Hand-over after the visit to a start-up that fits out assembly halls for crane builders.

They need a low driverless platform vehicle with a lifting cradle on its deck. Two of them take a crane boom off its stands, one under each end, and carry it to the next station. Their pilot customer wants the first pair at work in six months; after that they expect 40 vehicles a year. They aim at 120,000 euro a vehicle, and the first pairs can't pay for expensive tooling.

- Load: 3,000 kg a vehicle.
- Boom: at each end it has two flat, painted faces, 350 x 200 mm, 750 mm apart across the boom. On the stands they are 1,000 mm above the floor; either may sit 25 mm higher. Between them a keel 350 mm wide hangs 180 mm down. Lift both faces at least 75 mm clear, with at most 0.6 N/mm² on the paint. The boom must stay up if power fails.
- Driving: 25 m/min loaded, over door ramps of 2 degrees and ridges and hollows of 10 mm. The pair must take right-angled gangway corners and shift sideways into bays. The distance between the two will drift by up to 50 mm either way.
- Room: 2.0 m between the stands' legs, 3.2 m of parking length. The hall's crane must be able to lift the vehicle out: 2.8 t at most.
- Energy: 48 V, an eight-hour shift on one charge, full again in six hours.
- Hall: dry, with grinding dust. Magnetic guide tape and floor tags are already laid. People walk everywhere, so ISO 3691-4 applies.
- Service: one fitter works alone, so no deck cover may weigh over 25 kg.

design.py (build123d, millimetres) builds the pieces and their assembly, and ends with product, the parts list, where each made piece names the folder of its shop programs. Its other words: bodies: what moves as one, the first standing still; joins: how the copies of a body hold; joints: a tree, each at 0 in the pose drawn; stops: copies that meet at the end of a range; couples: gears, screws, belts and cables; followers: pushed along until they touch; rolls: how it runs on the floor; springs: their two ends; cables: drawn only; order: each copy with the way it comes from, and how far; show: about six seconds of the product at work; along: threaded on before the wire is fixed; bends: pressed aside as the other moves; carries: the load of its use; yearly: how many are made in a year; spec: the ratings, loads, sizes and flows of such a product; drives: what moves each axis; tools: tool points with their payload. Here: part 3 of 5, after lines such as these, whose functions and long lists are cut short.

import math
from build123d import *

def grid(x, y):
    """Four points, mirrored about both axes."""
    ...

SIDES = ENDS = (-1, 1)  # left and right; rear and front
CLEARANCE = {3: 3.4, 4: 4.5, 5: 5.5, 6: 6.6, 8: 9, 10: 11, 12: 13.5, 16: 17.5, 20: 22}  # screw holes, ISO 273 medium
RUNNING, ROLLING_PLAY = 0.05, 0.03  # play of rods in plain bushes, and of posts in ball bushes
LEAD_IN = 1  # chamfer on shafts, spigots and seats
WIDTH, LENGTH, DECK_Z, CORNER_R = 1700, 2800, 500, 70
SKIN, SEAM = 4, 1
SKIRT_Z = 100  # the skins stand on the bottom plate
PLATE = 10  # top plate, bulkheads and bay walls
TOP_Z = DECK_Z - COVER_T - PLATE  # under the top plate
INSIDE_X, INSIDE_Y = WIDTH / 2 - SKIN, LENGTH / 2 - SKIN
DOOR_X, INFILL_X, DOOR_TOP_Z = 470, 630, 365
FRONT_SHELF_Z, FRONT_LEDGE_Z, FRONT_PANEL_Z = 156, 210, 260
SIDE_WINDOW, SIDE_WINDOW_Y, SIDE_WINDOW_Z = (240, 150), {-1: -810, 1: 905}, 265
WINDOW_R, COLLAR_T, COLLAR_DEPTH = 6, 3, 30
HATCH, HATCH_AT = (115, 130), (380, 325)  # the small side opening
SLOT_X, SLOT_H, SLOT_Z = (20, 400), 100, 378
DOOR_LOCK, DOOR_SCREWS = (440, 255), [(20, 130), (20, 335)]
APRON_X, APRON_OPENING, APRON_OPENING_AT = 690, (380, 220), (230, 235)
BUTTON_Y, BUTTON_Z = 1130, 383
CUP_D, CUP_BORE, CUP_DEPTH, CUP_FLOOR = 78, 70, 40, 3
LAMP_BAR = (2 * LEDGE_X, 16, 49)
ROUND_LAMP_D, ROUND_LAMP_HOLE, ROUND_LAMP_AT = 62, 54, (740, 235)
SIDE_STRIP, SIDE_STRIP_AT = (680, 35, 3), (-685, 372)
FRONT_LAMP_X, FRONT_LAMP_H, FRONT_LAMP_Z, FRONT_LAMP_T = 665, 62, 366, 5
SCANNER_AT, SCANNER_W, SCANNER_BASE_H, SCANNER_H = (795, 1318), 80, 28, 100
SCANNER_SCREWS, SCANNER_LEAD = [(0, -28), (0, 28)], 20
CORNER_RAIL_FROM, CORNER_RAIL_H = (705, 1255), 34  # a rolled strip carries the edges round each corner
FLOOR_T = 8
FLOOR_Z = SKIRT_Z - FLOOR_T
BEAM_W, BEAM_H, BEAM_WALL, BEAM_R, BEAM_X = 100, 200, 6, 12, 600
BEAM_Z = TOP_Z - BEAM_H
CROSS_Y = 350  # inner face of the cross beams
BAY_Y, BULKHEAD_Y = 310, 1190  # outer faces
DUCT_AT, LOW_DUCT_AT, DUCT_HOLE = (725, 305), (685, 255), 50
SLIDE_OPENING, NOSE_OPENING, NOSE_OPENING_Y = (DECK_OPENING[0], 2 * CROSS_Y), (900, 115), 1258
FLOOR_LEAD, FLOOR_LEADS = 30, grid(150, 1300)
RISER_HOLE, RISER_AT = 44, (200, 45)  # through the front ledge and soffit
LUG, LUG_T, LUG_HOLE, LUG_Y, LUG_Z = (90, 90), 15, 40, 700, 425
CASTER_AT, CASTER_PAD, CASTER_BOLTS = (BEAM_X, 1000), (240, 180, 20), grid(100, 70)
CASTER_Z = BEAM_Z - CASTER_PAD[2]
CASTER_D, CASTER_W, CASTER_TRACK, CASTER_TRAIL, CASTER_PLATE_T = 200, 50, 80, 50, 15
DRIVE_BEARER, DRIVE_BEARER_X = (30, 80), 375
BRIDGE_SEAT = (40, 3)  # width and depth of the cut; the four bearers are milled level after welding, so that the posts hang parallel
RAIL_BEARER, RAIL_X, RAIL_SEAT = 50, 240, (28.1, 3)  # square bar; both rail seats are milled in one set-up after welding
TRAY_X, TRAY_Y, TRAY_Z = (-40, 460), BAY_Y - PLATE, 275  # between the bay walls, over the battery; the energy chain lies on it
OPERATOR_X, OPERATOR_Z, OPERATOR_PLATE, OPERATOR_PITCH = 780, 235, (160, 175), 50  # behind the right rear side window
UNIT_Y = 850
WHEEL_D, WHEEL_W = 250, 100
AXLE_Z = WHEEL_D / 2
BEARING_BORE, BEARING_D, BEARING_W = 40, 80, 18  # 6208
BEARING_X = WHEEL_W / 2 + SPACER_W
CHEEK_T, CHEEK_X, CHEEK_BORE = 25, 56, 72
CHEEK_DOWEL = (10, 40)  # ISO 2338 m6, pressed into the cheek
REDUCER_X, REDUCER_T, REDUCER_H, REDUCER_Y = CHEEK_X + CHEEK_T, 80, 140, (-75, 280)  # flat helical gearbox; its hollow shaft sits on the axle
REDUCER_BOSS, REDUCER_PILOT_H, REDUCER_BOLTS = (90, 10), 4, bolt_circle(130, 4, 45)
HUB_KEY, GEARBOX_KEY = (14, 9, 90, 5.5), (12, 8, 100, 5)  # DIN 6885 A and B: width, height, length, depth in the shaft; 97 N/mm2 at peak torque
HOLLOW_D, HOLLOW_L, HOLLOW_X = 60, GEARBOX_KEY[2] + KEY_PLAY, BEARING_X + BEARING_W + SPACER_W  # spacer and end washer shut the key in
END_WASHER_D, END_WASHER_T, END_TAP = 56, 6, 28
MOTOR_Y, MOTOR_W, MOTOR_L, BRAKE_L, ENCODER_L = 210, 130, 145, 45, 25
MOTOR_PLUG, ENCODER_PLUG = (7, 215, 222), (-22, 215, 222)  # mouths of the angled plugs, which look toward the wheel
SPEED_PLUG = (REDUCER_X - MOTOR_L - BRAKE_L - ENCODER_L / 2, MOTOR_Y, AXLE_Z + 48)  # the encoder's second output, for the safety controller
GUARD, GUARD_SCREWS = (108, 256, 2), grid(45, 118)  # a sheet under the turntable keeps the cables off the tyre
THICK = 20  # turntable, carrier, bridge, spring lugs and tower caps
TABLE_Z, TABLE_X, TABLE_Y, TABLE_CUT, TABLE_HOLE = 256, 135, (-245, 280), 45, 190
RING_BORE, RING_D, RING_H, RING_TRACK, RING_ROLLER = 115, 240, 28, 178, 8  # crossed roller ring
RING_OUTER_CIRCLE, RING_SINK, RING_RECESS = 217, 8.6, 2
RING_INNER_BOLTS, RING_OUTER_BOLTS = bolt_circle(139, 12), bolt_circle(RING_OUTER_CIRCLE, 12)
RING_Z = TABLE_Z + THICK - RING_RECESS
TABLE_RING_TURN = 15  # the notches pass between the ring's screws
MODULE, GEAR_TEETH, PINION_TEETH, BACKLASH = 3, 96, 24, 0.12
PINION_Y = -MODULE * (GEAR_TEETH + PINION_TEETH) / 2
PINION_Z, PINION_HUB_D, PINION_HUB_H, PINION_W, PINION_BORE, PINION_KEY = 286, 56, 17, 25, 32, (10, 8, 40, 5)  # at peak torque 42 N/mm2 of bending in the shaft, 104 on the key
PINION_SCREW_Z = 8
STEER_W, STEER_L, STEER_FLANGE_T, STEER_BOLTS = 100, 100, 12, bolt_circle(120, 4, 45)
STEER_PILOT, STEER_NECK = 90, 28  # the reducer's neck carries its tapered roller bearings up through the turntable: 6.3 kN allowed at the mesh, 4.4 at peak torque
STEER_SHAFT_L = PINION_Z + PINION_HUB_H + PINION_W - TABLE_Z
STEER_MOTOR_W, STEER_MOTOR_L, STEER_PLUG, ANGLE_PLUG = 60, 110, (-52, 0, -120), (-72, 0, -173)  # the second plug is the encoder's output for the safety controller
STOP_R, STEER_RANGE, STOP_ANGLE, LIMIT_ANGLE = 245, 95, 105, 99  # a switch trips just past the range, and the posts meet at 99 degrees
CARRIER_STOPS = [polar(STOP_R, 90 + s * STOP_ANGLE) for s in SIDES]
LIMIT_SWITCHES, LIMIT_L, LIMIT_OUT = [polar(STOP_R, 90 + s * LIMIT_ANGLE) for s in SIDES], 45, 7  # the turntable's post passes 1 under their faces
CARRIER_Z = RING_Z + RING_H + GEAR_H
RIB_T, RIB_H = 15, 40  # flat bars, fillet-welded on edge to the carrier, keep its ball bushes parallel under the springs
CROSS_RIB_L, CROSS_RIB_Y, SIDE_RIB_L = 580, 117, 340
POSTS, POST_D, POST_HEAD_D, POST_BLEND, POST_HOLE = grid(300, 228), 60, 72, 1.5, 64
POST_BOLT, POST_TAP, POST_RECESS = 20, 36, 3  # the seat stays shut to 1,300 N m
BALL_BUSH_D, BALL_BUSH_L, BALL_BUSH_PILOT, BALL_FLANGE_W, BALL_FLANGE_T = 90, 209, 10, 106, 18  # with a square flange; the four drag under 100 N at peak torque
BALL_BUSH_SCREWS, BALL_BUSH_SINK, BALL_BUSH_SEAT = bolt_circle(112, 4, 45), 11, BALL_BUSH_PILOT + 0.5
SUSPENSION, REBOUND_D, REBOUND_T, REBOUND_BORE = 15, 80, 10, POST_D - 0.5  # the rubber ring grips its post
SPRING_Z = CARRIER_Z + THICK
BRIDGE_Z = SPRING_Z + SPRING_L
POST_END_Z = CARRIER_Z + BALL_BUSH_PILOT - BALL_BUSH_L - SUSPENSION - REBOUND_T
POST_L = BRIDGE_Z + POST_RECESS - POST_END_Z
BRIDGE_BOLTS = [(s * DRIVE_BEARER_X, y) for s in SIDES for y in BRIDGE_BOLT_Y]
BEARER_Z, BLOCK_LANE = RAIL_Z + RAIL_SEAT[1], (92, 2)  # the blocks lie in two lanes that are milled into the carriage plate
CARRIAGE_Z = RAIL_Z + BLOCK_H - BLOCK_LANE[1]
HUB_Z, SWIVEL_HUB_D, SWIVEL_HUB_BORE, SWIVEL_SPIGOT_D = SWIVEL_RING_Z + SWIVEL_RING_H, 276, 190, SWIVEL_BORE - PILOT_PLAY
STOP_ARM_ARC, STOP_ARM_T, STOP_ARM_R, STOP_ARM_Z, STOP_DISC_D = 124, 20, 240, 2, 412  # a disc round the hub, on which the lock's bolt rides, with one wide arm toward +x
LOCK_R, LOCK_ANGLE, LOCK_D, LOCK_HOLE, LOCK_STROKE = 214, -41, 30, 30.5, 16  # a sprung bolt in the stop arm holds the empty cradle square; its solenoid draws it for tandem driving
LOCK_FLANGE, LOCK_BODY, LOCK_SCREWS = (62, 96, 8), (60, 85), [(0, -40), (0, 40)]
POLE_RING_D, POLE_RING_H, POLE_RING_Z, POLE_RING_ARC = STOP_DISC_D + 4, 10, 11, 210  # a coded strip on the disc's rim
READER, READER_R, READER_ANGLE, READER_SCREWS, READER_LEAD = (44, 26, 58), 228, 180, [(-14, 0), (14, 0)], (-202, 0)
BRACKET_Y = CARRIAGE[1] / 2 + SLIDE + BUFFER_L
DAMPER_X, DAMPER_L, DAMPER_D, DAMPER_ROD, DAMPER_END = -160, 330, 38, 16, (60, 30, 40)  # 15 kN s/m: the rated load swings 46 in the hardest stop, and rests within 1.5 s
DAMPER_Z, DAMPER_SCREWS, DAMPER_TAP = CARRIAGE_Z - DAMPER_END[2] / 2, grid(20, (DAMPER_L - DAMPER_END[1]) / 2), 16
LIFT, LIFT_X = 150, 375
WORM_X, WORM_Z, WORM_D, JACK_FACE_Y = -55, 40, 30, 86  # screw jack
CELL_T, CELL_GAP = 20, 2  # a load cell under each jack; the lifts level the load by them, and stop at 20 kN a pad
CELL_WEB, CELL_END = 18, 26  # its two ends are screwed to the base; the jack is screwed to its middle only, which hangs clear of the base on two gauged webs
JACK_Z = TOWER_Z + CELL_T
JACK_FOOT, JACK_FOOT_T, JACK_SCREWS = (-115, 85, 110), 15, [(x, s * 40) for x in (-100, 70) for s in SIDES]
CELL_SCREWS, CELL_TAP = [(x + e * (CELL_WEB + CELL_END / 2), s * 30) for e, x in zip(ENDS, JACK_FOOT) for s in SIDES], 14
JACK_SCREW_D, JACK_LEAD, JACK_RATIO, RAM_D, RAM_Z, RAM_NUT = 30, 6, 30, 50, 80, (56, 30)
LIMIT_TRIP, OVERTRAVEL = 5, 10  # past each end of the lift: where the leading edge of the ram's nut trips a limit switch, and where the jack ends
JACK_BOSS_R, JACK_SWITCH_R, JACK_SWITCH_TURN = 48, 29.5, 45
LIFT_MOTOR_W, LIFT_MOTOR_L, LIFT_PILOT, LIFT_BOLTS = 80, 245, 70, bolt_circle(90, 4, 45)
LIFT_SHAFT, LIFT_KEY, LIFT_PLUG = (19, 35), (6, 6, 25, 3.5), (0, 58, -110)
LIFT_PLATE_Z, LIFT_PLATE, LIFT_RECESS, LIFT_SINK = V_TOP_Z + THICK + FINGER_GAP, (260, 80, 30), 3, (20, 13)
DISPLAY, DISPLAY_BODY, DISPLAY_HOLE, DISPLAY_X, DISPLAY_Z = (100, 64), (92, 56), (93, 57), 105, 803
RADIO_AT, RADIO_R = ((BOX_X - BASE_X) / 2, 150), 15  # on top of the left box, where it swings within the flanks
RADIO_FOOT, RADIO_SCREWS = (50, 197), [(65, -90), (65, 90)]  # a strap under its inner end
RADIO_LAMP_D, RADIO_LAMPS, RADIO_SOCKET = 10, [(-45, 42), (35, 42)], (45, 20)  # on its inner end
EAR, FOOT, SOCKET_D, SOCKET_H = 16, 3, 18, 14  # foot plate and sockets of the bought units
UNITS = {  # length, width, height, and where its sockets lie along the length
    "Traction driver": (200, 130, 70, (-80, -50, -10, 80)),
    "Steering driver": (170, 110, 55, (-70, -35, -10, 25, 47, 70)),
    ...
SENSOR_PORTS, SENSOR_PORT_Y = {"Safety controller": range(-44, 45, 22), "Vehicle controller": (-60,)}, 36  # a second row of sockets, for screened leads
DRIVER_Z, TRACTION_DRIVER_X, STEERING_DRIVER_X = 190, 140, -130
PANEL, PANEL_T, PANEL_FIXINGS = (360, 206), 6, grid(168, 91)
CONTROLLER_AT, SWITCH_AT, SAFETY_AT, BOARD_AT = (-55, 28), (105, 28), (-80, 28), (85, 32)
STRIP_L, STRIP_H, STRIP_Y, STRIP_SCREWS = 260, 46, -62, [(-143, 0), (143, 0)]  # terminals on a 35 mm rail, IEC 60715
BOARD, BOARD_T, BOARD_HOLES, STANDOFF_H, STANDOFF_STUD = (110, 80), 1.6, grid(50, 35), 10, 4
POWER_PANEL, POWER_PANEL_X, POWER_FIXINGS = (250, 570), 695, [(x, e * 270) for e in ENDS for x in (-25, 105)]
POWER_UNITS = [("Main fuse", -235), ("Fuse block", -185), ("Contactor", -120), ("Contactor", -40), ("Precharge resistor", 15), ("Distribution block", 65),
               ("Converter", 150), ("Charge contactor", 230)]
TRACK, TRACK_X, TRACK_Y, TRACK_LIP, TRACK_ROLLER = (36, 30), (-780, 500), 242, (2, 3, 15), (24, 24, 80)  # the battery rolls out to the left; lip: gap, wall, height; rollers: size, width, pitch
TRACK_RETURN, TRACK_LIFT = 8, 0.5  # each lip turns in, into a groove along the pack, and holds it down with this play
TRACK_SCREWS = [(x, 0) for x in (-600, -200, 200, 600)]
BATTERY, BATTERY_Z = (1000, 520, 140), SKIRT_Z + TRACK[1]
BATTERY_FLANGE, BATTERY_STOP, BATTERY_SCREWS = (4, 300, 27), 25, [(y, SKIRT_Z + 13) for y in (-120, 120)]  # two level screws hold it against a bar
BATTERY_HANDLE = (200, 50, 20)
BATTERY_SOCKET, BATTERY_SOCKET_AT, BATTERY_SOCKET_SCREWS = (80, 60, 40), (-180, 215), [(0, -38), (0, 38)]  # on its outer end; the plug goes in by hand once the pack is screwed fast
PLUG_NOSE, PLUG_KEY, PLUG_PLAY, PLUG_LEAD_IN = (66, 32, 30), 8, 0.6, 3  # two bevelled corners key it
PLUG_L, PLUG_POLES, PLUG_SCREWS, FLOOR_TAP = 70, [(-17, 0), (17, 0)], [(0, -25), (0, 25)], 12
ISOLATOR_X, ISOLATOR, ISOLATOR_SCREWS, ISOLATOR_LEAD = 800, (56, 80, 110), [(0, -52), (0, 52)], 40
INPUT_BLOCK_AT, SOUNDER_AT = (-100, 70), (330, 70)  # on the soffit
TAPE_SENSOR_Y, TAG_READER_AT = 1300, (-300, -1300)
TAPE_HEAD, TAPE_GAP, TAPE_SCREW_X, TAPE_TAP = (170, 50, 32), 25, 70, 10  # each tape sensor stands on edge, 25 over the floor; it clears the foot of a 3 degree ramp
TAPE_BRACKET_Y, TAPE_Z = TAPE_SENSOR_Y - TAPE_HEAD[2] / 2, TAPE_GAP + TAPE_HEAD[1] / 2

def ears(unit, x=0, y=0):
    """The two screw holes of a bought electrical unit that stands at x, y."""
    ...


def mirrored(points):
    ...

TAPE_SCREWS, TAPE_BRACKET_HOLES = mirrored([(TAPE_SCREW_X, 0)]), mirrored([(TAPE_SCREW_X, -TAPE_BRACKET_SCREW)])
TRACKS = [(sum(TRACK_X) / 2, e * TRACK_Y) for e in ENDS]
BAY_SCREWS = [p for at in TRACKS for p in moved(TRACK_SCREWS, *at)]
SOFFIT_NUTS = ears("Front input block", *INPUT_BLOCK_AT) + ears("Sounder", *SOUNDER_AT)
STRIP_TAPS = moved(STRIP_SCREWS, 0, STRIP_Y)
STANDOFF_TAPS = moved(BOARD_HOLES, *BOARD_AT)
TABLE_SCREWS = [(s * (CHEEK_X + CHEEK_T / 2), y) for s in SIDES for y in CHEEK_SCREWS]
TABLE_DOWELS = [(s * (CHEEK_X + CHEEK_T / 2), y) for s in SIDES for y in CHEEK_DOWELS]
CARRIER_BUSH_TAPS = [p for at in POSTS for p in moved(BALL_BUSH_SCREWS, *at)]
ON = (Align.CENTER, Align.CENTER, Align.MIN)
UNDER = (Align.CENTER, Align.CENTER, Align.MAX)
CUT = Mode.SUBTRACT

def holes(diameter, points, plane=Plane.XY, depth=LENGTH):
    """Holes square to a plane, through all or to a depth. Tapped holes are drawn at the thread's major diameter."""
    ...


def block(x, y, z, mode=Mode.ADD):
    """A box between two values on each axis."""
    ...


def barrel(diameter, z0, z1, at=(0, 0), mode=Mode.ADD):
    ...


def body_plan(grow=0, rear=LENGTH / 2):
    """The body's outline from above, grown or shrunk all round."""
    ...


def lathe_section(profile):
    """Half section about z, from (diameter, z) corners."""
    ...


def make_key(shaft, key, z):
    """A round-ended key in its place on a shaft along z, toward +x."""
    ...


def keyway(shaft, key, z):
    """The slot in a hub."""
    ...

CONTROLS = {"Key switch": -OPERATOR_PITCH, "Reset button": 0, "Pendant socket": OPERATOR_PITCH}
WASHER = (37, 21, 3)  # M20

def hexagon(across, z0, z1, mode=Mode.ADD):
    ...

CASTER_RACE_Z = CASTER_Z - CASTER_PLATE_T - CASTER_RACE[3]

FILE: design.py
def make_damper_rod():
    with BuildPart() as rod:
        barrel(DAMPER_ROD, -BRACKET_Y, BRACKET_Y)
        for end in ENDS:
            holes(8, [(0, 0)], Plane.XY.offset(end * BRACKET_Y), DAMPER_TAP)
    return rod.part


LOCK_TOP, LOCK_ARMATURE = HUB_Z + LOCK_STROKE - CARRIAGE_Z, (38, -45, -15)  # the armature's size, and from where to where it lies


def make_lock_solenoid():
    with BuildPart() as case:
        Box(*LOCK_FLANGE, align=UNDER)
        barrel(LOCK_BODY[0], -LOCK_BODY[1], 0)
        barrel(LOCK_D, LOCK_ARMATURE[2], 0, mode=CUT)
        barrel(LOCK_ARMATURE[0] + 0.2, LOCK_ARMATURE[1] - LOCK_STROKE, LOCK_ARMATURE[2], mode=CUT)
        holes(CLEARANCE[6], LOCK_SCREWS)
    return case.part


def make_lock_bolt():
    with BuildPart() as bolt:
        barrel(LOCK_D - RUNNING, LOCK_ARMATURE[2], LOCK_TOP)
        chamfer(bolt.edges().group_by(Axis.Z)[-1], 2)
        barrel(*LOCK_ARMATURE)
    return bolt.part


# ================================================================ bought: gearmotors and jacks; flange face on z = 0, shaft toward +z
def servo_frame(width, z0, z1, corner):
    with BuildSketch() as shape:
        Rectangle(width, width)
        chamfer(shape.vertices(), corner)
    extrude(Pos(0, 0, z0) * shape.sketch, z1 - z0)


def angled_plug(mouth, root, diameter):
    """A plug whose mouth looks toward +z, on a stem that stands on the motor at root."""
    barrel(diameter, mouth[2] - 35, mouth[2], mouth[:2])
    half = diameter / 2 - 2
    x = sorted((mouth[0], root[0])) if root[0] != mouth[0] else (mouth[0] - half, mouth[0] + half)
    y = sorted((mouth[1], root[1])) if root[1] != mouth[1] else (mouth[1] - half, mouth[1] + half)
    block(x, y, (mouth[2] - 33, mouth[2] - 15))


STEER_COLLAR, OUTPUT_GEAR = PINION_BORE + 8, (100, 25, 55)


def make_traction_reducer():
    """The hollow shaft is the z axis, and the motor's seat lies toward +x."""
    with BuildPart() as case:
        with BuildSketch():
            with Locations((sum(REDUCER_Y) / 2, 0)):
                RectangleRounded(REDUCER_Y[1] - REDUCER_Y[0], REDUCER_H, 25)
        extrude(amount=REDUCER_T)
        barrel(REDUCER_BOSS[0], REDUCER_T, REDUCER_T + REDUCER_BOSS[1])
        barrel(CHEEK_BORE, -REDUCER_PILOT_H, 0)
        Hole(HOLLOW_D / 2 + 0.05)  # bearings and lip seals
        barrel(OUTPUT_GEAR[0] + 1, OUTPUT_GEAR[1] - 0.2, OUTPUT_GEAR[2] + 0.2, mode=CUT)
        holes(CLEARANCE[10], REDUCER_BOLTS)
    return case.part


def make_traction_output():
    start = HOLLOW_X - REDUCER_X
    with BuildPart() as shaft:
        barrel(HOLLOW_D, start, start + HOLLOW_L)
        barrel(*OUTPUT_GEAR)
        Hole(BEARING_BORE / 2)
        keyway(BEARING_BORE, GEARBOX_KEY, (start, start + HOLLOW_L))
    return shaft.part


def make_traction_motor():
    with BuildPart() as motor:
        servo_frame(MOTOR_W - 4, -MOTOR_L, 0, 24)
        for z in (-15, -MOTOR_L):
            servo_frame(MOTOR_W, z, z + 15, 20)  # end shields
        for (x, y, z), diameter in ((MOTOR_PLUG, 26), (ENCODER_PLUG, 18)):
            with Locations((y - MOTOR_Y, z - AXLE_Z, x - REDUCER_X)):
                Cylinder(diameter / 2, 35, rotation=(0, 90, 0), align=ON)
                with Locations((24, 0, 0)):
                    Box(18, z - AXLE_Z, diameter - 4, align=(Align.CENTER, Align.MAX, Align.CENTER))
    return motor.part


def make_traction_brake():
    with BuildPart() as brake:
        barrel(120, -MOTOR_L - BRAKE_L, -MOTOR_L)
        chamfer(brake.edges().group_by(Axis.Z)[0], 3)
        block((-5, 5), (-55, -38), (-MOTOR_L - BRAKE_L, 4 - MOTOR_L - BRAKE_L), CUT)  # hand release for towing
    return brake.part


def make_traction_encoder():
    top = -MOTOR_L - BRAKE_L
    with BuildPart() as cap:
        barrel(70, top - ENCODER_L, top)
        fillet(cap.edges().group_by(Axis.Z)[0], 4)
        with Locations((0, 0, top - ENCODER_L / 2)):
            Cylinder(7, SPEED_PLUG[2] - AXLE_Z, rotation=(-90, 0, 0), align=ON)
    return cap.part


def make_steering_reducer():
    with BuildPart() as case:
        servo_frame(STEER_W, -STEER_FLANGE_T, 0, 4)
        barrel(STEER_W - 6, 20 - STEER_L, 0)
        servo_frame(STEER_MOTOR_W + 4, -STEER_L, 20 - STEER_L, 8)
        barrel(STEER_PILOT, 0, STEER_NECK)
        chamfer(case.edges().group_by(Axis.Z)[-1], LEAD_IN)
        holes(CLEARANCE[8], STEER_BOLTS)
        barrel(STEER_COLLAR + 0.1, -40, STEER_NECK, mode=CUT)  # output bearings and lip seal
        barrel(STEER_COLLAR + 20, 25 - STEER_L, -40, mode=CUT)  # planet carrier's room
    return case.part


def make_steering_output():
    shoulder = PINION_Z - TABLE_Z
    with BuildPart() as shaft:
        barrel(STEER_COLLAR + 19, 25.2 - STEER_L, -40.2)
        barrel(STEER_COLLAR, -41, shoulder)
        barrel(PINION_BORE, 0, STEER_SHAFT_L)
        add(make_key(PINION_BORE, PINION_KEY, (shoulder + STEER_SHAFT_L) / 2))
    return shaft.part


def make_steering_motor():
    back = -STEER_L - STEER_MOTOR_L
    with BuildPart() as motor:
        servo_frame(STEER_MOTOR_W, back + 25, -STEER_L, 9)
        barrel(STEER_MOTOR_W - 4, back, back + 25)  # absolute encoder
        for plug in (STEER_PLUG, ANGLE_PLUG):
            angled_plug(plug, (0, plug[1]), 15)
    return motor.part


def make_lift_motor():
    with BuildPart() as motor:
        servo_frame(LIFT_MOTOR_W, -10, 0, 3)
        servo_frame(LIFT_MOTOR_W, 25 - LIFT_MOTOR_L, -10, 26)  # stator and brake
        barrel(LIFT_MOTOR_W - 8, -LIFT_MOTOR_L, 25 - LIFT_MOTOR_L)  # absolute encoder
        barrel(LIFT_PILOT, 0, 3)
        angled_plug(LIFT_PLUG, (LIFT_PLUG[0], 0), 20)
        holes(CLEARANCE[6], LIFT_BOLTS, depth=10)
        barrel(LIFT_SHAFT[0] + 0.1, -160, 3, mode=CUT)
        barrel(42, -140, -25, mode=CUT)
    return motor.part


def make_lift_rotor():
    with BuildPart() as rotor:
        barrel(LIFT_SHAFT[0], -159.8, LIFT_SHAFT[1])
        barrel(41, -139.8, -25.2)
        add(make_key(LIFT_SHAFT[0], LIFT_KEY, 20))
    return rotor.part


WORM_PLANE = Plane((WORM_X, JACK_FACE_Y, WORM_Z), x_dir=(1, 0, 0), z_dir=(0, -1, 0))  # the jack's motor flange
WORM_WHEEL_D, WORM_START, WORM_L = 2 * abs(WORM_X) - WORM_D - 0.2, 7, 120
RAM_TOP = LIFT_PLATE_Z + LIFT_RECESS - JACK_Z
JACK_LIP = RAM_Z + RAM_NUT[1] + LIFT + OVERTRAVEL
JACK_TOP = JACK_LIP + 18
JACK_SWITCHES = [Rot(0, 0, JACK_SWITCH_TURN) * Plane.YZ.location * Pos(0, RAM_Z + z) for z in (-LIMIT_TRIP, RAM_NUT[1] + LIFT + LIMIT_TRIP)]  # z points out from the ram's axis


def make_jack_housing():
    with BuildPart() as housing:
        block(JACK_FOOT[:2], (-JACK_FOOT[2] / 2, JACK_FOOT[2] / 2), (0, JACK_FOOT_T))
        barrel(JACK_FOOT[2] - 4, 0, WORM_Z + 22)
        barrel(70, 0, JACK_TOP)
        with Locations(*JACK_SWITCHES):
            Cylinder(11, JACK_BOSS_R, align=ON)
            Cylinder(6, JACK_BOSS_R, align=ON, mode=CUT)
        with Locations(WORM_PLANE):
            Cylinder(27, WORM_L + 10, align=ON)
            Box(LIFT_MOTOR_W, LIFT_MOTOR_W, 16, align=ON)
            Cylinder(WORM_D / 2 - 2, WORM_L, align=ON, mode=CUT)
            with Locations((0, 0, WORM_START - 0.2)):
                Cylinder(WORM_D / 2 + 0.05, WORM_L - WORM_START + 0.4, align=ON, mode=CUT)
            Cylinder(LIFT_PILOT / 2, 4, align=ON, mode=CUT)
        holes(6, LIFT_BOLTS, WORM_PLANE, 16)
        holes(CLEARANCE[10], JACK_SCREWS, depth=JACK_FOOT_T)
        barrel(WORM_WHEEL_D + 2, WORM_Z - 15.2, WORM_Z + 15.2, mode=CUT)
        barrel(JACK_SCREW_D + 0.1, 10, RAM_Z, mode=CUT)
        barrel(RAM_NUT[0] + 0.2, RAM_Z - OVERTRAVEL, JACK_LIP, mode=CUT)
        barrel(RAM_D + 0.1, JACK_LIP, JACK_TOP, mode=CUT)
    return housing.part


def make_load_cell():
    wide = (-JACK_FOOT[2] / 2, JACK_FOOT[2] / 2)
    with BuildPart() as cell:
        block(JACK_FOOT[:2], wide, (CELL_GAP, CELL_T))
        for end, x in zip(ENDS, JACK_FOOT):
            block((x, x + end * CELL_WEB), (-CELL_T, CELL_T), (CELL_GAP, CELL_T - CELL_GAP))
            block((x + end * CELL_WEB, x + end * (CELL_WEB + CELL_END)), wide, (0, CELL_T - CELL_GAP))
        holes(CLEARANCE[10], CELL_SCREWS)
        holes(10, JACK_SCREWS, Plane.XY.offset(CELL_T), CELL_TAP)
    return cell.part


def make_jack_worm():
    with BuildPart() as worm:
        barrel(WORM_D, WORM_START, WORM_L)
        barrel(LIFT_SHAFT[0], 0, LIFT_SHAFT[1] + 2, mode=CUT)
        keyway(LIFT_SHAFT[0], LIFT_KEY, (0, LIFT_SHAFT[1] + 2))
    return worm.part


def make_jack_screw():
    with BuildPart() as screw:
        barrel(JACK_SCREW_D, 10.2, JACK_LIP + 10)
        barrel(WORM_WHEEL_D, WORM_Z - 15, WORM_Z + 15)
    return screw.part


def make_jack_ram():
    with BuildPart() as ram:
        barrel(RAM_D, RAM_Z, RAM_TOP)
        barrel(RAM_NUT[0], RAM_Z, RAM_Z + RAM_NUT[1])
        barrel(JACK_SCREW_D + 0.1, RAM_Z, JACK_LIP + 15 + OVERTRAVEL, mode=CUT)
        holes(12, [(0, 0)], Plane.XY.offset(RAM_TOP), END_TAP)
    return ram.part


# ================================================================ bought: electrical units
def make_unit(name, fins=0):
    """A cased unit on a foot plate, with its sockets on the face and cooling fins beside them."""
    long, wide, high, sockets = UNITS[name]
    with BuildPart() as unit:
        Box(long, wide, high, align=ON)
        fillet(unit.edges().filter_by(Axis.Z), 4)
        if fins:
            with Locations(*[(0, s * (wide / 2 + SOCKET_D) / 2, high) for s in SIDES]):
                with GridLocations((long - 16) / fins, 0, fins, 1):
                    Box((long - 16) / fins / 2, wide / 2 - SOCKET_D, high / 4, align=UNDER, mode=CUT)
        Box(long + 2 * EAR, wide - 8, FOOT, align=ON)
        holes(CLEARANCE[5], ears(name))
        for x in sockets:
            barrel(SOCKET_D, high, high + SOCKET_H, (x, 0))
        for x in SENSOR_PORTS.get(name, ()):
            barrel(SOCKET_D, high / 2, high + SOCKET_H, (x, SENSOR_PORT_Y))
    return unit.part


def make_terminal_strip():
    with BuildPart() as strip:
        Box(2 * STRIP_SCREWS[1][0] + EAR, 35, FOOT, align=ON)
        Box(STRIP_L, 48, STRIP_H, align=ON)
        with Locations((0, 0, STRIP_H)), GridLocations(10, 0, 25, 1):
            Box(1, 48, 6, align=UNDER, mode=CUT)
        holes(CLEARANCE[5], STRIP_SCREWS)
    return strip.part


RADIO_END = Plane.YZ.offset(UNITS["Radio"][0] / 2).location


def make_radio():
    with BuildPart() as radio:
        Box(*UNITS["Radio"][:3], align=ON)
        fillet(radio.edges().filter_by(Axis.Z), RADIO_R)
        fillet(radio.edges().group_by(Axis.Z)[-1], 4)
        with Locations((RADIO_SCREWS[0][0], 0)):
            Box(*RADIO_FOOT, FOOT, align=ON)
        holes(CLEARANCE[5], RADIO_SCREWS)
        with Locations(*[Rot(0, 0, turn) * RADIO_END * Pos(*RADIO_SOCKET) for turn in (0, 180)]):  # the outer socket takes a service lead
            Cylinder(7, SOCKET_H, align=ON)
    return radio.part


def make_radio_lamp():
    with BuildPart() as lamp:
        barrel(RADIO_LAMP_D, 0, 3)
        fillet(lamp.edges().group_by(Axis.Z)[-1], 2)
    return lamp.part


BATTERY_FACE = Plane((-BATTERY[0] / 2, BATTERY_SOCKET_AT[0], BATTERY_SOCKET_AT[1] - BATTERY_Z), x_dir=(0, -1, 0), z_dir=(-1, 0, 0))

def make_battery():
    """With a flange, a handle and the socket's seat at its left end."""
    end, (wide, out, bar), (gap, wall, lip) = -BATTERY[0] / 2, BATTERY_HANDLE, TRACK_LIP
    with BuildPart() as pack:
        Box(*BATTERY, align=ON)
        fillet(pack.edges().filter_by(Axis.Z), 10)
        with Locations(*[(0, e * BATTERY[1] / 2, lip - wall - TRACK_LIFT) for e in ENDS]):
            Box(BATTERY[0], 2 * (TRACK_RETURN + gap), 3 * wall, align=ON, mode=CUT)
        holes(6, BATTERY_SOCKET_SCREWS, BATTERY_FACE, FLOOR_TAP)
        block((end - BATTERY_FLANGE[0], end), (-BATTERY_FLANGE[1] / 2, BATTERY_FLANGE[1] / 2), (-BATTERY_FLANGE[2], BATTERY_FLANGE[2]))
        holes(CLEARANCE[8], [(y, z - BATTERY_Z) for y, z in BATTERY_SCREWS], Plane.YZ)
        with BuildSketch(Plane.XY.offset(BATTERY[2] / 2)):
            with Locations((end, 0)):
                RectangleRounded(2 * (out + bar), wide + 2 * bar, out)
                RectangleRounded(2 * out, wide, out - bar, mode=CUT)
        extrude(amount=bar)
    return pack.part


def make_roller_track():
    """Along x, with its guide lip toward +y."""
    half, (wide, high), (gap, wall, lip), (d, roller_w, pitch) = (TRACK_X[1] - TRACK_X[0]) / 2, TRACK, TRACK_LIP, TRACK_ROLLER
    with BuildPart() as track:
        block((-half, half), (-wide / 2, wide / 2 + gap), (0, high - 5))
        block((-half, half), (wide / 2 + gap, wide / 2 + gap + wall), (0, high + lip))
        block((-half, half), (wide / 2 - TRACK_RETURN, wide / 2 + gap), (high + lip - wall, high + lip))
        with Locations((0, 0, high - d / 2)), GridLocations(pitch, 0, int(2 * half // pitch), 1):
            Cylinder(d / 2, roller_w, rotation=(90, 0, 0))
        holes(6, TRACK_SCREWS, depth=FLOOR_TAP)
    return track.part


def plug_section(grow=0):
    with BuildSketch() as section:
        Rectangle(PLUG_NOSE[0] + grow, PLUG_NOSE[1] + grow)
        chamfer(section.vertices().group_by(Axis.Y)[-1], PLUG_KEY)
    return section.sketch


def make_battery_socket():
    wide, _, deep = BATTERY_SOCKET
    with BuildPart() as socket:
        Box(*BATTERY_SOCKET, align=ON)
        extrude(Pos(0, 0, deep) * plug_section(PLUG_PLAY), -PLUG_NOSE[2] - 1, mode=CUT)
        chamfer(socket.faces().sort_by(Axis.Z)[-1].inner_wires()[0].edges(), PLUG_LEAD_IN)
        Box(wide, 2 * BATTERY_SOCKET_SCREWS[1][1] + EAR, 2 * FOOT, align=ON)
        holes(CLEARANCE[6], BATTERY_SOCKET_SCREWS)
        holes(5, PLUG_SCREWS, Plane.XY.offset(deep), FLOOR_TAP)
    return socket.part


def make_battery_plug():
    """Its nose lies under z = 0, its grip above."""
    with BuildPart() as plug:
        extrude(plug_section(), -PLUG_NOSE[2])
        chamfer(plug.edges().group_by(Axis.Z)[0], PLUG_LEAD_IN)
        Box(*BATTERY_SOCKET[:2], 2 * FOOT, align=ON)
        Box(*PLUG_NOSE[:2], PLUG_L, align=ON)
        with Locations((0, 0, PLUG_L)):
            Box(BATTERY_SOCKET[0], PLUG_NOSE[1], EAR, align=UNDER)  # a rim for the fingers
        holes(CLEARANCE[5], PLUG_SCREWS)
    return plug.part


def make_tape_sensor():
    """Its back is z = 0; it looks toward -y."""
    with BuildPart() as sensor:
        Box(*TAPE_HEAD, align=ON)
        fillet(sensor.edges().filter_by(Axis.Z), 4)
        holes(5, TAPE_SCREWS, depth=TAPE_TAP)
    return sensor.part


LEAD_SPIGOT = PLATE + 2


def hatch_unit():
    """A block that hangs on the bay wall (z = 0) and looks out through the small side opening, along +x."""
    with BuildPart() as unit:
        Box(*ISOLATOR, align=ON)
        Box(ISOLATOR[0], 2 * ISOLATOR_SCREWS[1][1] + EAR, FOOT, align=ON)
        barrel(ISOLATOR_LEAD - 0.4, -LEAD_SPIGOT, 0)  # it lines the hole that its leads pass
        holes(CLEARANCE[5], ISOLATOR_SCREWS)
    return unit.part


HATCH_FACE = Plane((ISOLATOR[0] / 2, 0, HATCH_AT[0] - BAY_Y), x_dir=(0, 1, 0), z_dir=(1, 0, 0))


def make_isolator():
    with BuildPart() as switch:
        add(hatch_unit())
        with Locations(HATCH_FACE):
            Cylinder(30, 5, align=ON)
            Box(56, 14, 17, align=ON)
    return switch.part


def make_charge_socket():
    with BuildPart() as socket:
        add(hatch_unit())
        with Locations(HATCH_FACE):
            Box(56, 40, 16, align=ON)
            with GridLocations(24, 0, 2, 1):
                Box(18, 26, 16, align=ON, mode=CUT)
    return socket.part


def make_limit_switch():
    with BuildPart() as switch:
        barrel(12, 0, LIMIT_L)
    return switch.part


def make_pole_ring():
    bore = STOP_DISC_D + 0.05  # with the bond line
    with BuildPart() as ring:
        revolve(lathe_section([(bore, 0), (POLE_RING_D, 0), (POLE_RING_D, POLE_RING_H), (bore, POLE_RING_H)]), Axis.Z, POLE_RING_ARC)
    return ring.part


def make_angle_reader():
    with BuildPart() as reader:
        Box(*READER, align=ON)
        block((-8, 8), (POLE_RING_D / 2 + 1 - READER_R, 0), (READER[2] - 12, READER[2]))
        with Locations(*[(x, y, READER[2]) for x, y in READER_SCREWS]):
            CounterBoreHole(CLEARANCE[5] / 2, 5, READER[2] - FOOT)
    return reader.part


def make_scanner_base():
    with BuildPart() as base:
        with BuildSketch():
            RectangleRounded(SCANNER_W, SCANNER_W, 25)
        extrude(amount=SCANNER_BASE_H)
        chamfer(base.edges().group_by(Axis.Z)[-1], 3)
        holes(5, SCANNER_SCREWS, depth=12)
    return base.part


def make_scanner_hood():
    with BuildPart() as hood:
        revolve(lathe_section([(0, SCANNER_BASE_H), (72, SCANNER_BASE_H), (72, 48), (54, 60), (68, SCANNER_H - 8), (68, SCANNER_H), (0, SCANNER_H)]), Axis.Z)
    return hood.part


BUTTON_BODY_L, BUTTON_RISE = 45, 36


def make_stop_button():
    with BuildPart() as body:
        barrel(29.5, 0, 11)
        barrel(22, -14, 0)
        barrel(20, -BUTTON_BODY_L, -14)  # its contacts
    return body.part


def make_key_switch():
    with BuildPart() as switch:
        add(make_stop_button())
        block((-1, 1), (-11, 11), (11, 33))
    return switch.part


def make_reset_button():
    with BuildPart() as button:
        add(make_stop_button())
        barrel(22, 11, 13)
    return button.part


def make_pendant_socket():
    with BuildPart() as socket:
        add(make_stop_button())
        barrel(20, 2, 11, mode=CUT)
    return socket.part


def make_stop_button_head():
    with BuildPart() as head:
        barrel(40, BUTTON_RISE - 18, BUTTON_RISE)
        fillet(head.edges().group_by(Axis.Z)[-1], 9)
        barrel(18, 11, BUTTON_RISE - 17)
    return head.part


def make_stop_button_nut():
    with BuildPart() as nut:
        hexagon(28, 0, 6)
        Hole(11)
    return nut.part


def make_lamp_bar():
    with BuildPart() as bar:
        block((-LAMP_BAR[0] / 2, LAMP_BAR[0] / 2), (-LAMP_BAR[1], 0), (-LAMP_BAR[2], 0))
        fillet(bar.faces().sort_by(Axis.Y)[0].edges(), 6)
    return bar.part


def make_round_lamp():
    with BuildPart() as lamp:
        barrel(ROUND_LAMP_D, 0, 4)
        fillet(lamp.edges().group_by(Axis.Z)[-1], 3)
        barrel(ROUND_LAMP_HOLE, -20, 0)
        barrel(8, 4, 5.5)  # the lens's screw
        block((-4, 4), (-0.5, 0.5), (4.5, 5.5), CUT)
    return lamp.part


def make_side_strip():
    with BuildPart() as strip:
        with BuildSketch():
            RectangleRounded(*SIDE_STRIP[:2], 8)
        extrude(amount=SIDE_STRIP[2])
    return strip.part


def make_front_lamp():
    """Wraps round the front right corner, centred on z = 0; turned over it fits the left."""
    with BuildPart() as lamp:
        with BuildSketch():
            add(body_plan(FRONT_LAMP_T))
            add(body_plan(), mode=CUT)
        extrude(amount=FRONT_LAMP_H / 2, both=True)
        with BuildSketch(Plane.XZ.offset(CORNER_R / 2 - LENGTH / 2)):
            with Locations((WIDTH / 2, 0)):
                SlotOverall(WIDTH - 2 * FRONT_LAMP_X, FRONT_LAMP_H - 1)
        extrude(amount=-CORNER_R, mode=Mode.INTERSECT)
    return lamp.part


DISPLAY_DEPTH = 25


def make_display():
    with BuildPart() as display:
        Box(*DISPLAY, 3, align=ON)
        fillet(display.edges().filter_by(Axis.Z), 3)
        with Locations((0, 0, 3)):
            Box(DISPLAY[0] - 14, DISPLAY[1] - 14, 1, align=UNDER, mode=CUT)
        Box(*DISPLAY_BODY, DISPLAY_DEPTH, align=UNDER)
    return display.part


# ================================================================ where every copy sits, and in what order it goes there
AT, BODIES, JOINS, JOINTS, STOPS, COUPLES, DRIVES, SPRINGS, FOLLOWERS, BENDS = {}, {"frame": []}, [], [], [], [], [], [], [], []
X, Y, Z = Vector(1, 0, 0), Vector(0, 1, 0), Vector(0, 0, 1)
HERE, HALF_TURN, FLIP = Location(), Rot(0, 0, 180), Rot(180, 0, 0)
END_NAME, SIDE_NAME = {-1: "rear", 1: "front"}, {-1: "left", 1: "right"}


def xyz(vector):
    return [round(c, 4) + 0.0 for c in vector]


def spot(at, *point):
    """A point of a placed piece, in the vehicle's frame."""
    return (at * Pos(*point)).position


def facing(origin, normal, x_dir=X):
    return Plane(origin, x_dir=x_dir, z_dir=normal).location


def on(face, points, z=0):
    return [face * Pos(x, y, z) for x, y in points]


def pair(at):
    """A place, and the same turned half round the vehicle's middle."""
    return [at, HALF_TURN * at]


def at_corner(side, end, z):
    """For a piece that is drawn at the front right corner: turned round or over, at another."""
    return facing((0, 0, z), side * end * Z, side * X)


def place(piece, body, places):
    """Sets copies of a piece on a body, and gives their names."""
    known = AT.setdefault(piece, [])
    names = [f"{piece}-{len(known) + k + 1}" for k in range(len(places))]
    known += places
    BODIES.setdefault(body, []).extend(names)
    return names


def join(kind, copy, *others):
    JOINS.extend([copy, other, kind] for other in others)


def joint(name, kind, parent, at, axis, **words):
    """A joint that moves the body of the same name, about or along an axis of the place."""
    JOINTS.append({"name": name, "type": kind, "on": parent, "moves": name, "at": xyz(at.position), "axis": xyz(spot(at, *axis) - at.position), **words})


class Bench:
    """The steps that build the vehicle, or a group that is built beside it."""

    def __init__(self, name=None):
        self.name, self.steps = name, []

    def put(self, copies, way, travel, then=(), **words):
        """From their place the copies would leave along the way, and then by any further moves."""
        moves = {"path": [xyz(move) for move in (travel * Vector(way), *then)]} if then else {"from": xyz(way), "travel": travel}
        self.steps.append({"put": copies, **moves, **words} if self.steps else {"put": copies})
        return copies

    def fit(self, piece, body, places, travel=60, way=Z, **words):
        """Each copy comes in along its own way, which is given in the piece's axes."""
        names, by_way = place(piece, body, places), {}
        for name, at in zip(names, places):
            by_way.setdefault(tuple(xyz(spot(at, *way) - at.position)), []).append(name)
        for direction, copies in by_way.items():
            self.put(copies, direction, travel, **words)
        return names

    def screws(self, head, size, length, body, places, **words):
        return self.fit(f"{head} M{size}x{length}", body, places, length + 5, **words)

    def clinch(self, sheet, size, body, places):
        """Self-clinching nuts, pressed into the back of a thin sheet."""
        join("press", sheet, *self.fit(f"Clinch nut M{size}", body, places, 10))

    def unit(self, name, body, at, length=8, travel=140, **words):
        """A cased electrical unit and its two screws."""
        self.fit(name, body, [at], travel, **words)
        self.fit(f"Cap screw M5x{length}", body, on(at, ears(name), FOOT), travel, **words)
        return at

    def take(self, group, way, travel):
        self.steps.append({"group": group.name, "steps": group.steps})
        self.put(["@" + group.name], way, travel)


shop = Bench()


# ---------------------------------------------------------------- 1. the welded frame and its fixed skins
def window_and_cup(bench, skin, side, end):
    """The collar of a side window and the cup of a stop button, welded behind a skin."""
    inside = facing((side * INSIDE_X, 0, 0), side * X, side * Y)
    collar, = bench.fit("Side collar", "frame", on(inside, [(side * SIDE_WINDOW_Y[end], SIDE_WINDOW_Z)], -COLLAR_DEPTH), way=-Z)
    cup, = bench.fit("Button cup", "frame", on(inside, [(side * end * BUTTON_Y, BUTTON_Z)], -CUP_DEPTH), way=-Z)
    join("weld", skin, collar, cup)


def weld_frame():
    floor, = shop.fit("Bottom plate", "frame", [Pos(0, 0, FLOOR_Z)])
    walls = shop.fit("Bay wall", "frame", [Pos(0, e * (BAY_Y - PLATE / 2), 0) for e in ENDS], DECK_Z)
    bulkheads = shop.fit("Bulkhead", "frame", [Pos(0, e * (BULKHEAD_Y - PLATE / 2), 0) for e in ENDS], DECK_Z)
    beams = shop.fit("Main beam", "frame", [Pos(s * BEAM_X, 0, BEAM_Z + BEAM_H / 2) * Rot(0, 0, 90) for s in SIDES], DECK_Z)
    crosses = shop.fit("Cross beam", "frame", [Pos(0, e * (CROSS_Y + BEAM_W / 2), BEAM_Z + BEAM_H / 2) for e in ENDS], DECK_Z)
    join("weld", floor, *walls, *bulkheads)
    join("weld", *shop.fit("Cable tray", "frame", [Pos(0, 0, TRAY_Z)], 250), *walls)
    join("weld", floor, *shop.fit("Battery stop", "frame", [Pos(-BATTERY[0] / 2, 0, SKIRT_Z)]), *shop.fit("Operator plate", "frame", [OPERATOR_FACE], 60))
    for s, e in grid(1, 1):
        CORNER_RAIL[s, e], = shop.fit("Corner rail", "frame", [at_corner(s, e, FLOOR_Z - CORNER_RAIL_H / 2)], way=-s * e * Z)
        join("weld", floor, CORNER_RAIL[s, e])
    for s, beam in zip(SIDES, beams):
        pads = shop.fit("Caster pad", "frame", [Pos(s * BEAM_X, e * CASTER_AT[1], CASTER_Z) for e in ENDS], 300, -Z)
        lugs = shop.fit("Lifting lug", "frame", [facing((s * (BEAM_X - BEAM_W / 2), e * LUG_Y, LUG_Z), Z, s * X) for e in ENDS], 200)
        bearer, = shop.fit("Rail bearer", "frame", [Pos(s * RAIL_X, 0, BEARER_Z)], 200)
        join("weld", beam, *walls, *bulkheads, *crosses, *pads, *lugs)
        join("weld", bearer, *crosses)
    for e, cross, bulkhead in zip(ENDS, crosses, bulkheads):
        for bearer in shop.fit("Drive bearer", "frame", [facing((s * DRIVE_BEARER_X, e * UNIT_Y, BRIDGE_Z + BRIDGE_SEAT[1]), Z, e * X) for s in SIDES], 200):
            join("weld", bearer, cross, bulkhead)
    bench, behind = Bench("rear apron"), facing((0, SKIN - INSIDE_Y, 0), Y, -X)
    apron, = bench.fit("Rear apron", "frame", [Pos(0, -INSIDE_Y, 0)])
    bench.clinch(apron, 5, "frame", on(behind, mirrored(DOOR_SCREWS)))
    bench.clinch(apron, 6, "frame", on(behind, mirrored([DOOR_LOCK])))
    infills = bench.fit("Rear infill", "frame", [Pos(s * (DOOR_X + INFILL_X) / 2, -INSIDE_Y, SKIRT_Z) for s in SIDES], way=-Y)
    shop.take(bench, Z, DECK_Z)
    rear_ledge, = shop.fit("Rear ledge", "frame", [HALF_TURN * Pos(0, BULKHEAD_Y, 0)], DECK_Z)
    join("weld", apron, floor, rear_ledge, *infills)
    join("weld", bulkheads[0], rear_ledge)
    quarters = []
    for s in SIDES:
        bench = Bench(f"{SIDE_NAME[s]} quarter")
        quarter, = bench.fit(f"{SIDE_NAME[s].title()} quarter", "frame", [HERE])
        window_and_cup(bench, quarter, s, -1)
        shop.take(bench, s * X, 300)
        join("weld", quarter, floor, bulkheads[0], rear_ledge)
        quarters.append(quarter)
    band, = shop.fit("Rim band", "frame", [HERE])
    skirt, = shop.fit("Front skirt", "frame", [HERE], 200, Y)
    front_ledge, = shop.fit("Front ledge", "frame", [Pos(0, BULKHEAD_Y, 0)], DECK_Z)
    bench, at = Bench("front soffit"), Pos(0, BULKHEAD_Y, FRONT_PANEL_Z)
    soffit, = bench.fit("Front soffit", "frame", [at])
    bench.clinch(soffit, 5, "frame", [p * FLIP for p in on(at, SOFFIT_NUTS)])
    shop.take(bench, Z, DECK_Z)
    nose, = shop.fit("Front panel", "frame", [HERE], 200, Y)
    top, = shop.fit("Top plate", "frame", [Pos(0, 0, TOP_Z)])
    join("weld", skirt, floor, front_ledge)
    join("weld", bulkheads[1], front_ledge, soffit)
    join("weld", nose, soffit)
    join("weld", band, *quarters)
    join("weld", top, *beams, *crosses, *bulkheads, *quarters, band, nose)


OPERATOR_FACE, CORNER_RAIL = facing((OPERATOR_X, SIDE_WINDOW_Y[-1], OPERATOR_Z), X, Y), {}
weld_frame()


# ---------------------------------------------------------------- 2. casters
def fit_casters():
    for x, y in grid(*CASTER_AT):
        at, name = Pos(x, y, 0), f"{END_NAME[y // abs(y)]} {SIDE_NAME[x // abs(x)]} caster"
        parts = place("Caster plate", "frame", [at]) + place("Caster fork", name, [at])
        joint(name, "hinge", "frame", at * Pos(0, 0, CASTER_RACE_Z), Z)
        for s in SIDES:
            hub, wheel = facing((x + s * CASTER_TRACK / 2, y - CASTER_TRAIL, CASTER_D / 2), -X, Y), f"{name} {SIDE_NAME[s]} wheel"
            parts += place("Caster wheel", wheel, [hub]) + place("Caster tread", wheel, [hub])
            joint(wheel, "hinge", name, hub, Z)
            ROLLING.append([wheel, parts[-1]])
        shop.put(parts, -Z, 300)
        shop.screws("Hex bolt", 16, 35, "frame", on(at * Pos(0, 0, CASTER_Z - CASTER_PLATE_T) * FLIP, CASTER_BOLTS))


ROLLING = []
fit_casters()

# ---------------------------------------------------------------- 3. electrics
for y in (BAY_Y - PLATE / 2, BULKHEAD_Y - PLATE / 2):
    ducts = mirrored([DUCT_AT]) + [LOW_DUCT_AT] * (y < BAY_Y)
    shop.fit("Duct grommet", "frame", [facing((x, e * y, z), (e if y < BAY_Y else -e) * Y) for e in ENDS for x, z in ducts], 25)
shop.fit("Floor grommet", "frame", on(Pos(0, 0, FLOOR_Z + FLOOR_T / 2) * FLIP, FLOOR_LEADS), 25)
for z, way in ((FRONT_LEDGE_Z - SKIN / 2, 200 * Y), (FRONT_PANEL_Z + SKIN / 2, 300 * Z)):
    shop.fit("Riser grommet", "frame", [Pos(RISER_AT[0], BULKHEAD_Y + RISER_AT[1], z)], 25, then=[way])
BAY_FACE = {e: facing((0, e * BAY_Y, 0), e * Y) for e in ENDS}
TRACTION_DRIVER = {e: shop.unit("Traction driver", "frame", Pos(TRACTION_DRIVER_X, 0, DRIVER_Z) * BAY_FACE[e], 12, 160, then=[DECK_Z * Z]) for e in ENDS}
STEERING_DRIVER = {e: shop.unit("Steering driver", "frame", Pos(STEERING_DRIVER_X, 0, DRIVER_Z) * BAY_FACE[e], 12, 160, then=[DECK_Z * Z]) for e in ENDS}
for s, name in zip(SIDES, ("Charge socket", "Isolator")):
    at = facing((s * ISOLATOR_X, BAY_Y, HATCH_AT[1]), Y, s * X)
    shop.fit(name, "frame", [at], LEAD_SPIGOT + 3, then=[120 * s * X])
    shop.screws("Cap screw", 5, 12, "frame", on(at, ISOLATOR_SCREWS, FOOT))
UNDER_FLOOR = Pos(0, 0, FLOOR_Z) * FLIP
for name, x in CONTROLS.items():
    shop.fit(name, "frame", [OPERATOR_FACE * Pos(x, 0)], 150)
    shop.fit("Panel nut", "frame", [OPERATOR_FACE * Pos(x, 0, -SKIN) * FLIP], 55, then=[DECK_Z * Z])
for e, at in zip(ENDS, TRACKS):
    shop.fit("Roller track", "frame", [facing((*at, SKIRT_Z), Z, e * X)], 1400, -e * X)
shop.screws("Cap screw", 6, 16, "frame", [at * FLIP for at in on(HERE, BAY_SCREWS, FLOOR_Z)])
bench, at = Bench("battery"), Pos(0, 0, BATTERY_Z) * BATTERY_FACE.location
bench.fit("Battery", "frame", [Pos(0, 0, BATTERY_Z)])
bench.fit("Battery socket", "frame", [at])
bench.screws("Cap screw", 6, 16, "frame", on(at, BATTERY_SOCKET_SCREWS, 2 * FOOT))
shop.take(bench, -X, 1400)
shop.screws("Cap screw", 8, 20, "frame", [facing((-BATTERY[0] / 2 - BATTERY_FLANGE[0], y, z), -X, Y) for y, z in BATTERY_SCREWS])
BATTERY_PLUG = at * Pos(0, 0, BATTERY_SOCKET[2])
shop.fit("Battery plug", "frame", [BATTERY_PLUG], 350)
shop.screws("Cap screw", 5, 16, "frame", on(BATTERY_PLUG, PLUG_SCREWS, 2 * FOOT))

bench, at = Bench("power panel"), Pos(POWER_PANEL_X, 0, SKIRT_Z)
bench.fit("Power panel", "frame", [at])
FUSE, FUSE_BLOCK, FIRST_CONTACTOR, SECOND_CONTACTOR, PRECHARGE, DISTRIBUTION, CONVERTER, CHARGE_CONTACTOR = (
    bench.unit(name, "frame", at * Pos(0, y, PANEL_T)) for name, y in POWER_UNITS)
shop.take(bench, X, 320)
shop.screws("Cap screw", 6, 12, "frame", on(at, POWER_FIXINGS, PANEL_T))

PANEL_FACE = {s: facing((s * APRON_OPENING_AT[0], -BULKHEAD_Y - PANEL_T, APRON_OPENING_AT[1]), -Y) for s in SIDES}
CONTROLLER, SWITCH = on(PANEL_FACE[-1], [CONTROLLER_AT, SWITCH_AT])
SAFETY, LAMP_BOARD = PANEL_FACE[1] * Pos(*SAFETY_AT), PANEL_FACE[1] * Pos(*BOARD_AT, STANDOFF_H)
for s, name in zip(SIDES, ("Control panel", "Safety panel")):
    bench, face = Bench(name.lower()), PANEL_FACE[s]
    bench.fit(name, "frame", [face * Pos(0, 0, -PANEL_T)])
    bench.fit("Terminal strip", "frame", [face * Pos(0, STRIP_Y)])
    bench.screws("Cap screw", 5, 8, "frame", on(face, STRIP_TAPS, FOOT))
    if s < 0:
        bench.unit("Vehicle controller", "frame", CONTROLLER)
        bench.unit("Network switch", "frame", SWITCH)
    else:
        bench.unit("Safety controller", "frame", SAFETY)
        bench.fit("Standoff", "frame", on(face, STANDOFF_TAPS))
        bench.fit("Lamp board", "frame", [LAMP_BOARD])
        bench.screws("Cap screw", 3, 6, "frame", on(LAMP_BOARD, BOARD_HOLES, BOARD_T))
    shop.take(bench, -Y, 250)
    shop.screws("Cap screw", 6, 12, "frame", on(face, PANEL_FIXINGS))

join("glue", "Front panel-1", *shop.fit("Slot pane", "frame", [facing((0, INSIDE_Y, SLOT_Z), -Y)], INSIDE_Y - NOSE_OPENING_Y, then=[250 * Z]))
ON_SOFFIT = Pos(0, BULKHEAD_Y, FRONT_PANEL_Z + SKIN)
INPUT_BLOCK = shop.unit("Front input block", "frame", ON_SOFFIT * Pos(*INPUT_BLOCK_AT), 10)
SOUNDER = shop.unit("Sounder", "frame", ON_SOFFIT * Pos(*SOUNDER_AT), 10)
TAPE_SENSOR = {e: facing((0, e * TAPE_BRACKET_Y, TAPE_Z), e * Y, -e * X) for e in ENDS}
for e, face in TAPE_SENSOR.items():
    at = facing((0, e * TAPE_BRACKET_Y, FLOOR_Z), Z, e * X)
    shop.fit("Tape bracket", "frame", [at], way=-Z)
    shop.screws("Cap screw", 5, 12, "frame", [p * FLIP for p in on(at, TAPE_BRACKET_HOLES, -SKIN)])
    shop.fit("Tape sensor", "frame", [face])
    shop.screws("Cap screw", 5, 12, "frame", on(face * FLIP, TAPE_SCREWS, SKIN))
TAG_READER = shop.unit("Tag reader", "frame", Pos(*TAG_READER_AT) * UNDER_FLOOR, 10)


# ---------------------------------------------------------------- 4. the two drive units
def roller_ring(bench, at, outer_body, inner_body, turn=0):
    bench.put(place("Ring outer", outer_body, [at]) + place("Ring inner", inner_body, [at * Rot(0, 0, turn)]), Z, 60)
    bench.screws("Cap screw", 8, 35, outer_body, on(at, RING_OUTER_BOLTS, RING_H - RING_SINK))


def clamp_end(bench, body, places, length=30, washer="End washer"):
    """An end washer and its screw."""
    bench.fit(washer, body, places, 20)
    bench.screws("Cap screw", 12, length, body, [at * Pos(0, 0, END_WASHER_T) for at in places])

def fit_drive_unit(end):
    name, unit = END_NAME[end], UNIT[end]
    carrier, table, wheel, pinion_body = (f"{name} {word}" for word in ("suspension", "steering", "wheel", "pinion"))
    axis, across = unit * facing((0, 0, AXLE_Z), X, Y), spot(unit, 1, 0, 0) - unit.position
    bench, tyre_bench, table_bench, carrier_bench, spring_bench = (Bench(f"{name} {word}") for word in ("drive unit", "tyre", "turntable", "carrier", "bridge"))

    # wheel, bearings and cheeks
    axle, = bench.fit("Axle", wheel, [axis])
    bench.fit("Hub key", wheel, [axis], 20, X)
    hub, = tyre_bench.fit("Wheel hub", wheel, [axis])
    tyre, = tyre_bench.fit("Tyre", wheel, [axis], 120)
    join("glue", hub, tyre)
    bench.take(tyre_bench, across, 250)
    bench.fit("Axle spacer", wheel, [axis * Pos(0, 0, WHEEL_W / 2)], 140)
    for s, piece, travel in zip(SIDES, ("Idle cheek", "Drive cheek"), (80, 140)):
        seat = axis * Pos(0, 0, s * (BEARING_X + BEARING_W / 2) - BEARING_W / 2)
        _, inner = bench.put(place("Bearing outer", table, [seat]) + place("Bearing inner", wheel, [seat]), s * across, travel)
        cheek_copy, = bench.fit(piece, table, [unit * Pos(s * CHEEK_X, 0, AXLE_Z)], travel, s * X)
        join("press", inner, axle)
        for dowel in bench.fit("Cheek dowel", table, on(unit, [p for p in TABLE_DOWELS if p[0] * s > 0], TABLE_Z + THICK - CHEEK_DOWEL[1])):
            join("press", dowel, cheek_copy)

    # traction
    flange = axis * Pos(0, 0, REDUCER_X)
    bench.fit("Axle spacer", wheel, [axis * Pos(0, 0, BEARING_X + BEARING_W)], 120)
    bench.fit("Gearbox key", wheel, [axis], 20, X)
    traction = place("Traction reducer", table, [flange]) + place("Traction output", wheel, [flange])
    bench.put(traction + [place(f"Traction {part}", table, [flange * Pos(MOTOR_Y, 0)])[0] for part in ("motor", "brake", "encoder")], across, 330)
    bench.screws("Cap screw", 10, 100, table, on(flange, REDUCER_BOLTS, REDUCER_T))
    clamp_end(bench, wheel, [axis * Pos(0, 0, HOLLOW_X + HOLLOW_L)])

    # turntable and steering
    plate, = table_bench.fit("Turntable", table, [unit * Pos(0, 0, TABLE_Z)])
    join("press", plate, *table_bench.fit("Stop post", table, [unit * Pos(0, STOP_R, TABLE_Z + THICK)]))
    table_bench.fit("Tyre guard", table, [unit * Pos(0, 0, TABLE_Z - GUARD[2])], way=-Z)
    table_bench.screws("Cap screw", 5, 12, table, [at * FLIP for at in on(unit, GUARD_SCREWS, TABLE_Z - GUARD[2])])
    bench.take(table_bench, Z, 60)
    bench.screws("Cap screw", 12, 45, table, on(unit, TABLE_SCREWS, TABLE_Z + THICK))
    flange, mesh = unit * Pos(0, PINION_Y, TABLE_Z), Rot(0, 0, 180 / PINION_TEETH)
    steering = place("Steering reducer", table, [flange]) + place("Steering output", pinion_body, [flange * mesh]) + place("Steering motor", table, [flange])
    bench.put(steering, -Z, 260)
    bench.screws("Cap screw", 8, 30, table, on(flange * FLIP, STEER_BOLTS, STEER_FLANGE_T))
    at = unit * Pos(0, PINION_Y, PINION_Z) * mesh
    pinion, = bench.fit("Pinion", pinion_body, [at])
    bench.screws("Set screw", 6, 12, pinion_body, [at * facing((-PINION_HUB_D / 2, 0, PINION_SCREW_Z), -X, Y)])
    roller_ring(bench, unit * Pos(0, 0, RING_Z) * Rot(0, 0, TABLE_RING_TURN), table, carrier, -TABLE_RING_TURN)
    gear, = bench.fit("Ring gear", carrier, [unit * Pos(0, 0, RING_Z + RING_H)])

    # carrier and suspension
    plate, = carrier_bench.fit("Carrier", carrier, [unit * Pos(0, 0, CARRIER_Z)])
    cross_ribs = carrier_bench.fit("Cross rib", carrier, on(unit, [(0, e * CROSS_RIB_Y) for e in ENDS], SPRING_Z))
    join("weld", plate, *cross_ribs)
    for rib in carrier_bench.fit("Side rib", carrier, [unit * Pos(s * (CROSS_RIB_L + RIB_T) / 2, 0, SPRING_Z) * Rot(0, 0, 90) for s in SIDES]):
        join("weld", rib, plate, *cross_ribs)
    bushes = carrier_bench.fit("Ball bush", carrier, on(unit, POSTS, CARRIER_Z), way=-Z)
    carrier_bench.screws("Cap screw", 10, 25, carrier, [at * FLIP for at in on(unit, CARRIER_BUSH_TAPS, CARRIER_Z - BALL_FLANGE_T + BALL_BUSH_SINK)])
    join("press", plate, *carrier_bench.fit("Stop post", carrier, [at * FLIP for at in on(unit, CARRIER_STOPS, CARRIER_Z)]))
    carrier_bench.fit("Limit switch", carrier, on(unit, LIMIT_SWITCHES, CARRIER_Z - LIMIT_OUT))
    carrier_bench.fit("Switch nut", carrier, on(unit, LIMIT_SWITCHES, CARRIER_Z + THICK))
    bench.take(carrier_bench, Z, 160)
    bench.screws("Cap screw", 8, 70, carrier, on(unit, RING_INNER_BOLTS, CARRIER_Z + THICK))
    for spring, (x, y) in zip(bench.fit("Suspension spring", carrier, on(unit, POSTS, SPRING_Z), 80), POSTS):
        SPRINGS.append({"copy": spring, "from": [carrier, xyz(spot(unit, x, y, SPRING_Z))], "to": ["frame", xyz(spot(unit, x, y, BRIDGE_Z))]})
    spring_bench.fit("Bridge", "frame", [unit * Pos(0, 0, BRIDGE_Z)])
    posts = spring_bench.fit("Suspension post", "frame", on(unit, POSTS, POST_END_Z), way=-Z)
    spring_bench.fit("Washer M20", "frame", on(unit, POSTS, BRIDGE_Z + THICK), 20)
    spring_bench.screws("Hex bolt", POST_BOLT, 50, "frame", on(unit, POSTS, BRIDGE_Z + THICK + WASHER[2]))
    bench.take(spring_bench, Z, POST_L + 20)
    rings = bench.fit("Rebound ring", "frame", on(unit, POSTS, POST_END_Z), 20, -Z)
    for post, ring in zip(posts, rings):
        join("press", post, ring)
    clamp_end(bench, "frame", [at * FLIP for at in on(unit, POSTS, POST_END_Z)], washer="Rebound washer")
    shop.take(bench, Z, DECK_Z + 20)
    shop.screws("Cap screw", 12, 45, "frame", on(unit, BRIDGE_BOLTS, BRIDGE_Z + THICK))

    joint(carrier, "slide", "frame", unit * Pos(0, 0, CARRIER_Z), Z, range=[-SUSPENSION, SUSPENSION], holds_by="load")  # the floor moves it: up over a bump, down into a dip
    joint(table, "hinge", carrier, unit * Pos(0, 0, RING_Z + RING_H / 2), Z, range=[-STEER_RANGE, STEER_RANGE])
    joint(pinion_body, "hinge", table, unit * Pos(0, PINION_Y, PINION_Z), Z)
    joint(wheel, "hinge", table, axis, end * Z)
    STOPS.append({"joint": carrier, "at": SUSPENSION, "between": [plate, posts[0]]})
    STOPS.append({"joint": carrier, "at": -SUSPENSION, "between": [bushes[0], rings[0]]})
    COUPLES.append({"follows": pinion_body, "drive": table, "ratio": GEAR_TEETH / PINION_TEETH, "between": [pinion, gear]})
    DRIVES.append({"joint": table, "by": steering[:2], "rated": 300, "peak": 600, "speed": 30})  # 1.27 N m x 100 x 4; the driver holds the current to these
    DRIVES.append({"joint": wheel, "by": traction, "rated": 290, "peak": 580, "speed": 240, "brake": True})  # 4.77 N m x 75, less losses
    ROLLING.append([wheel, tyre])
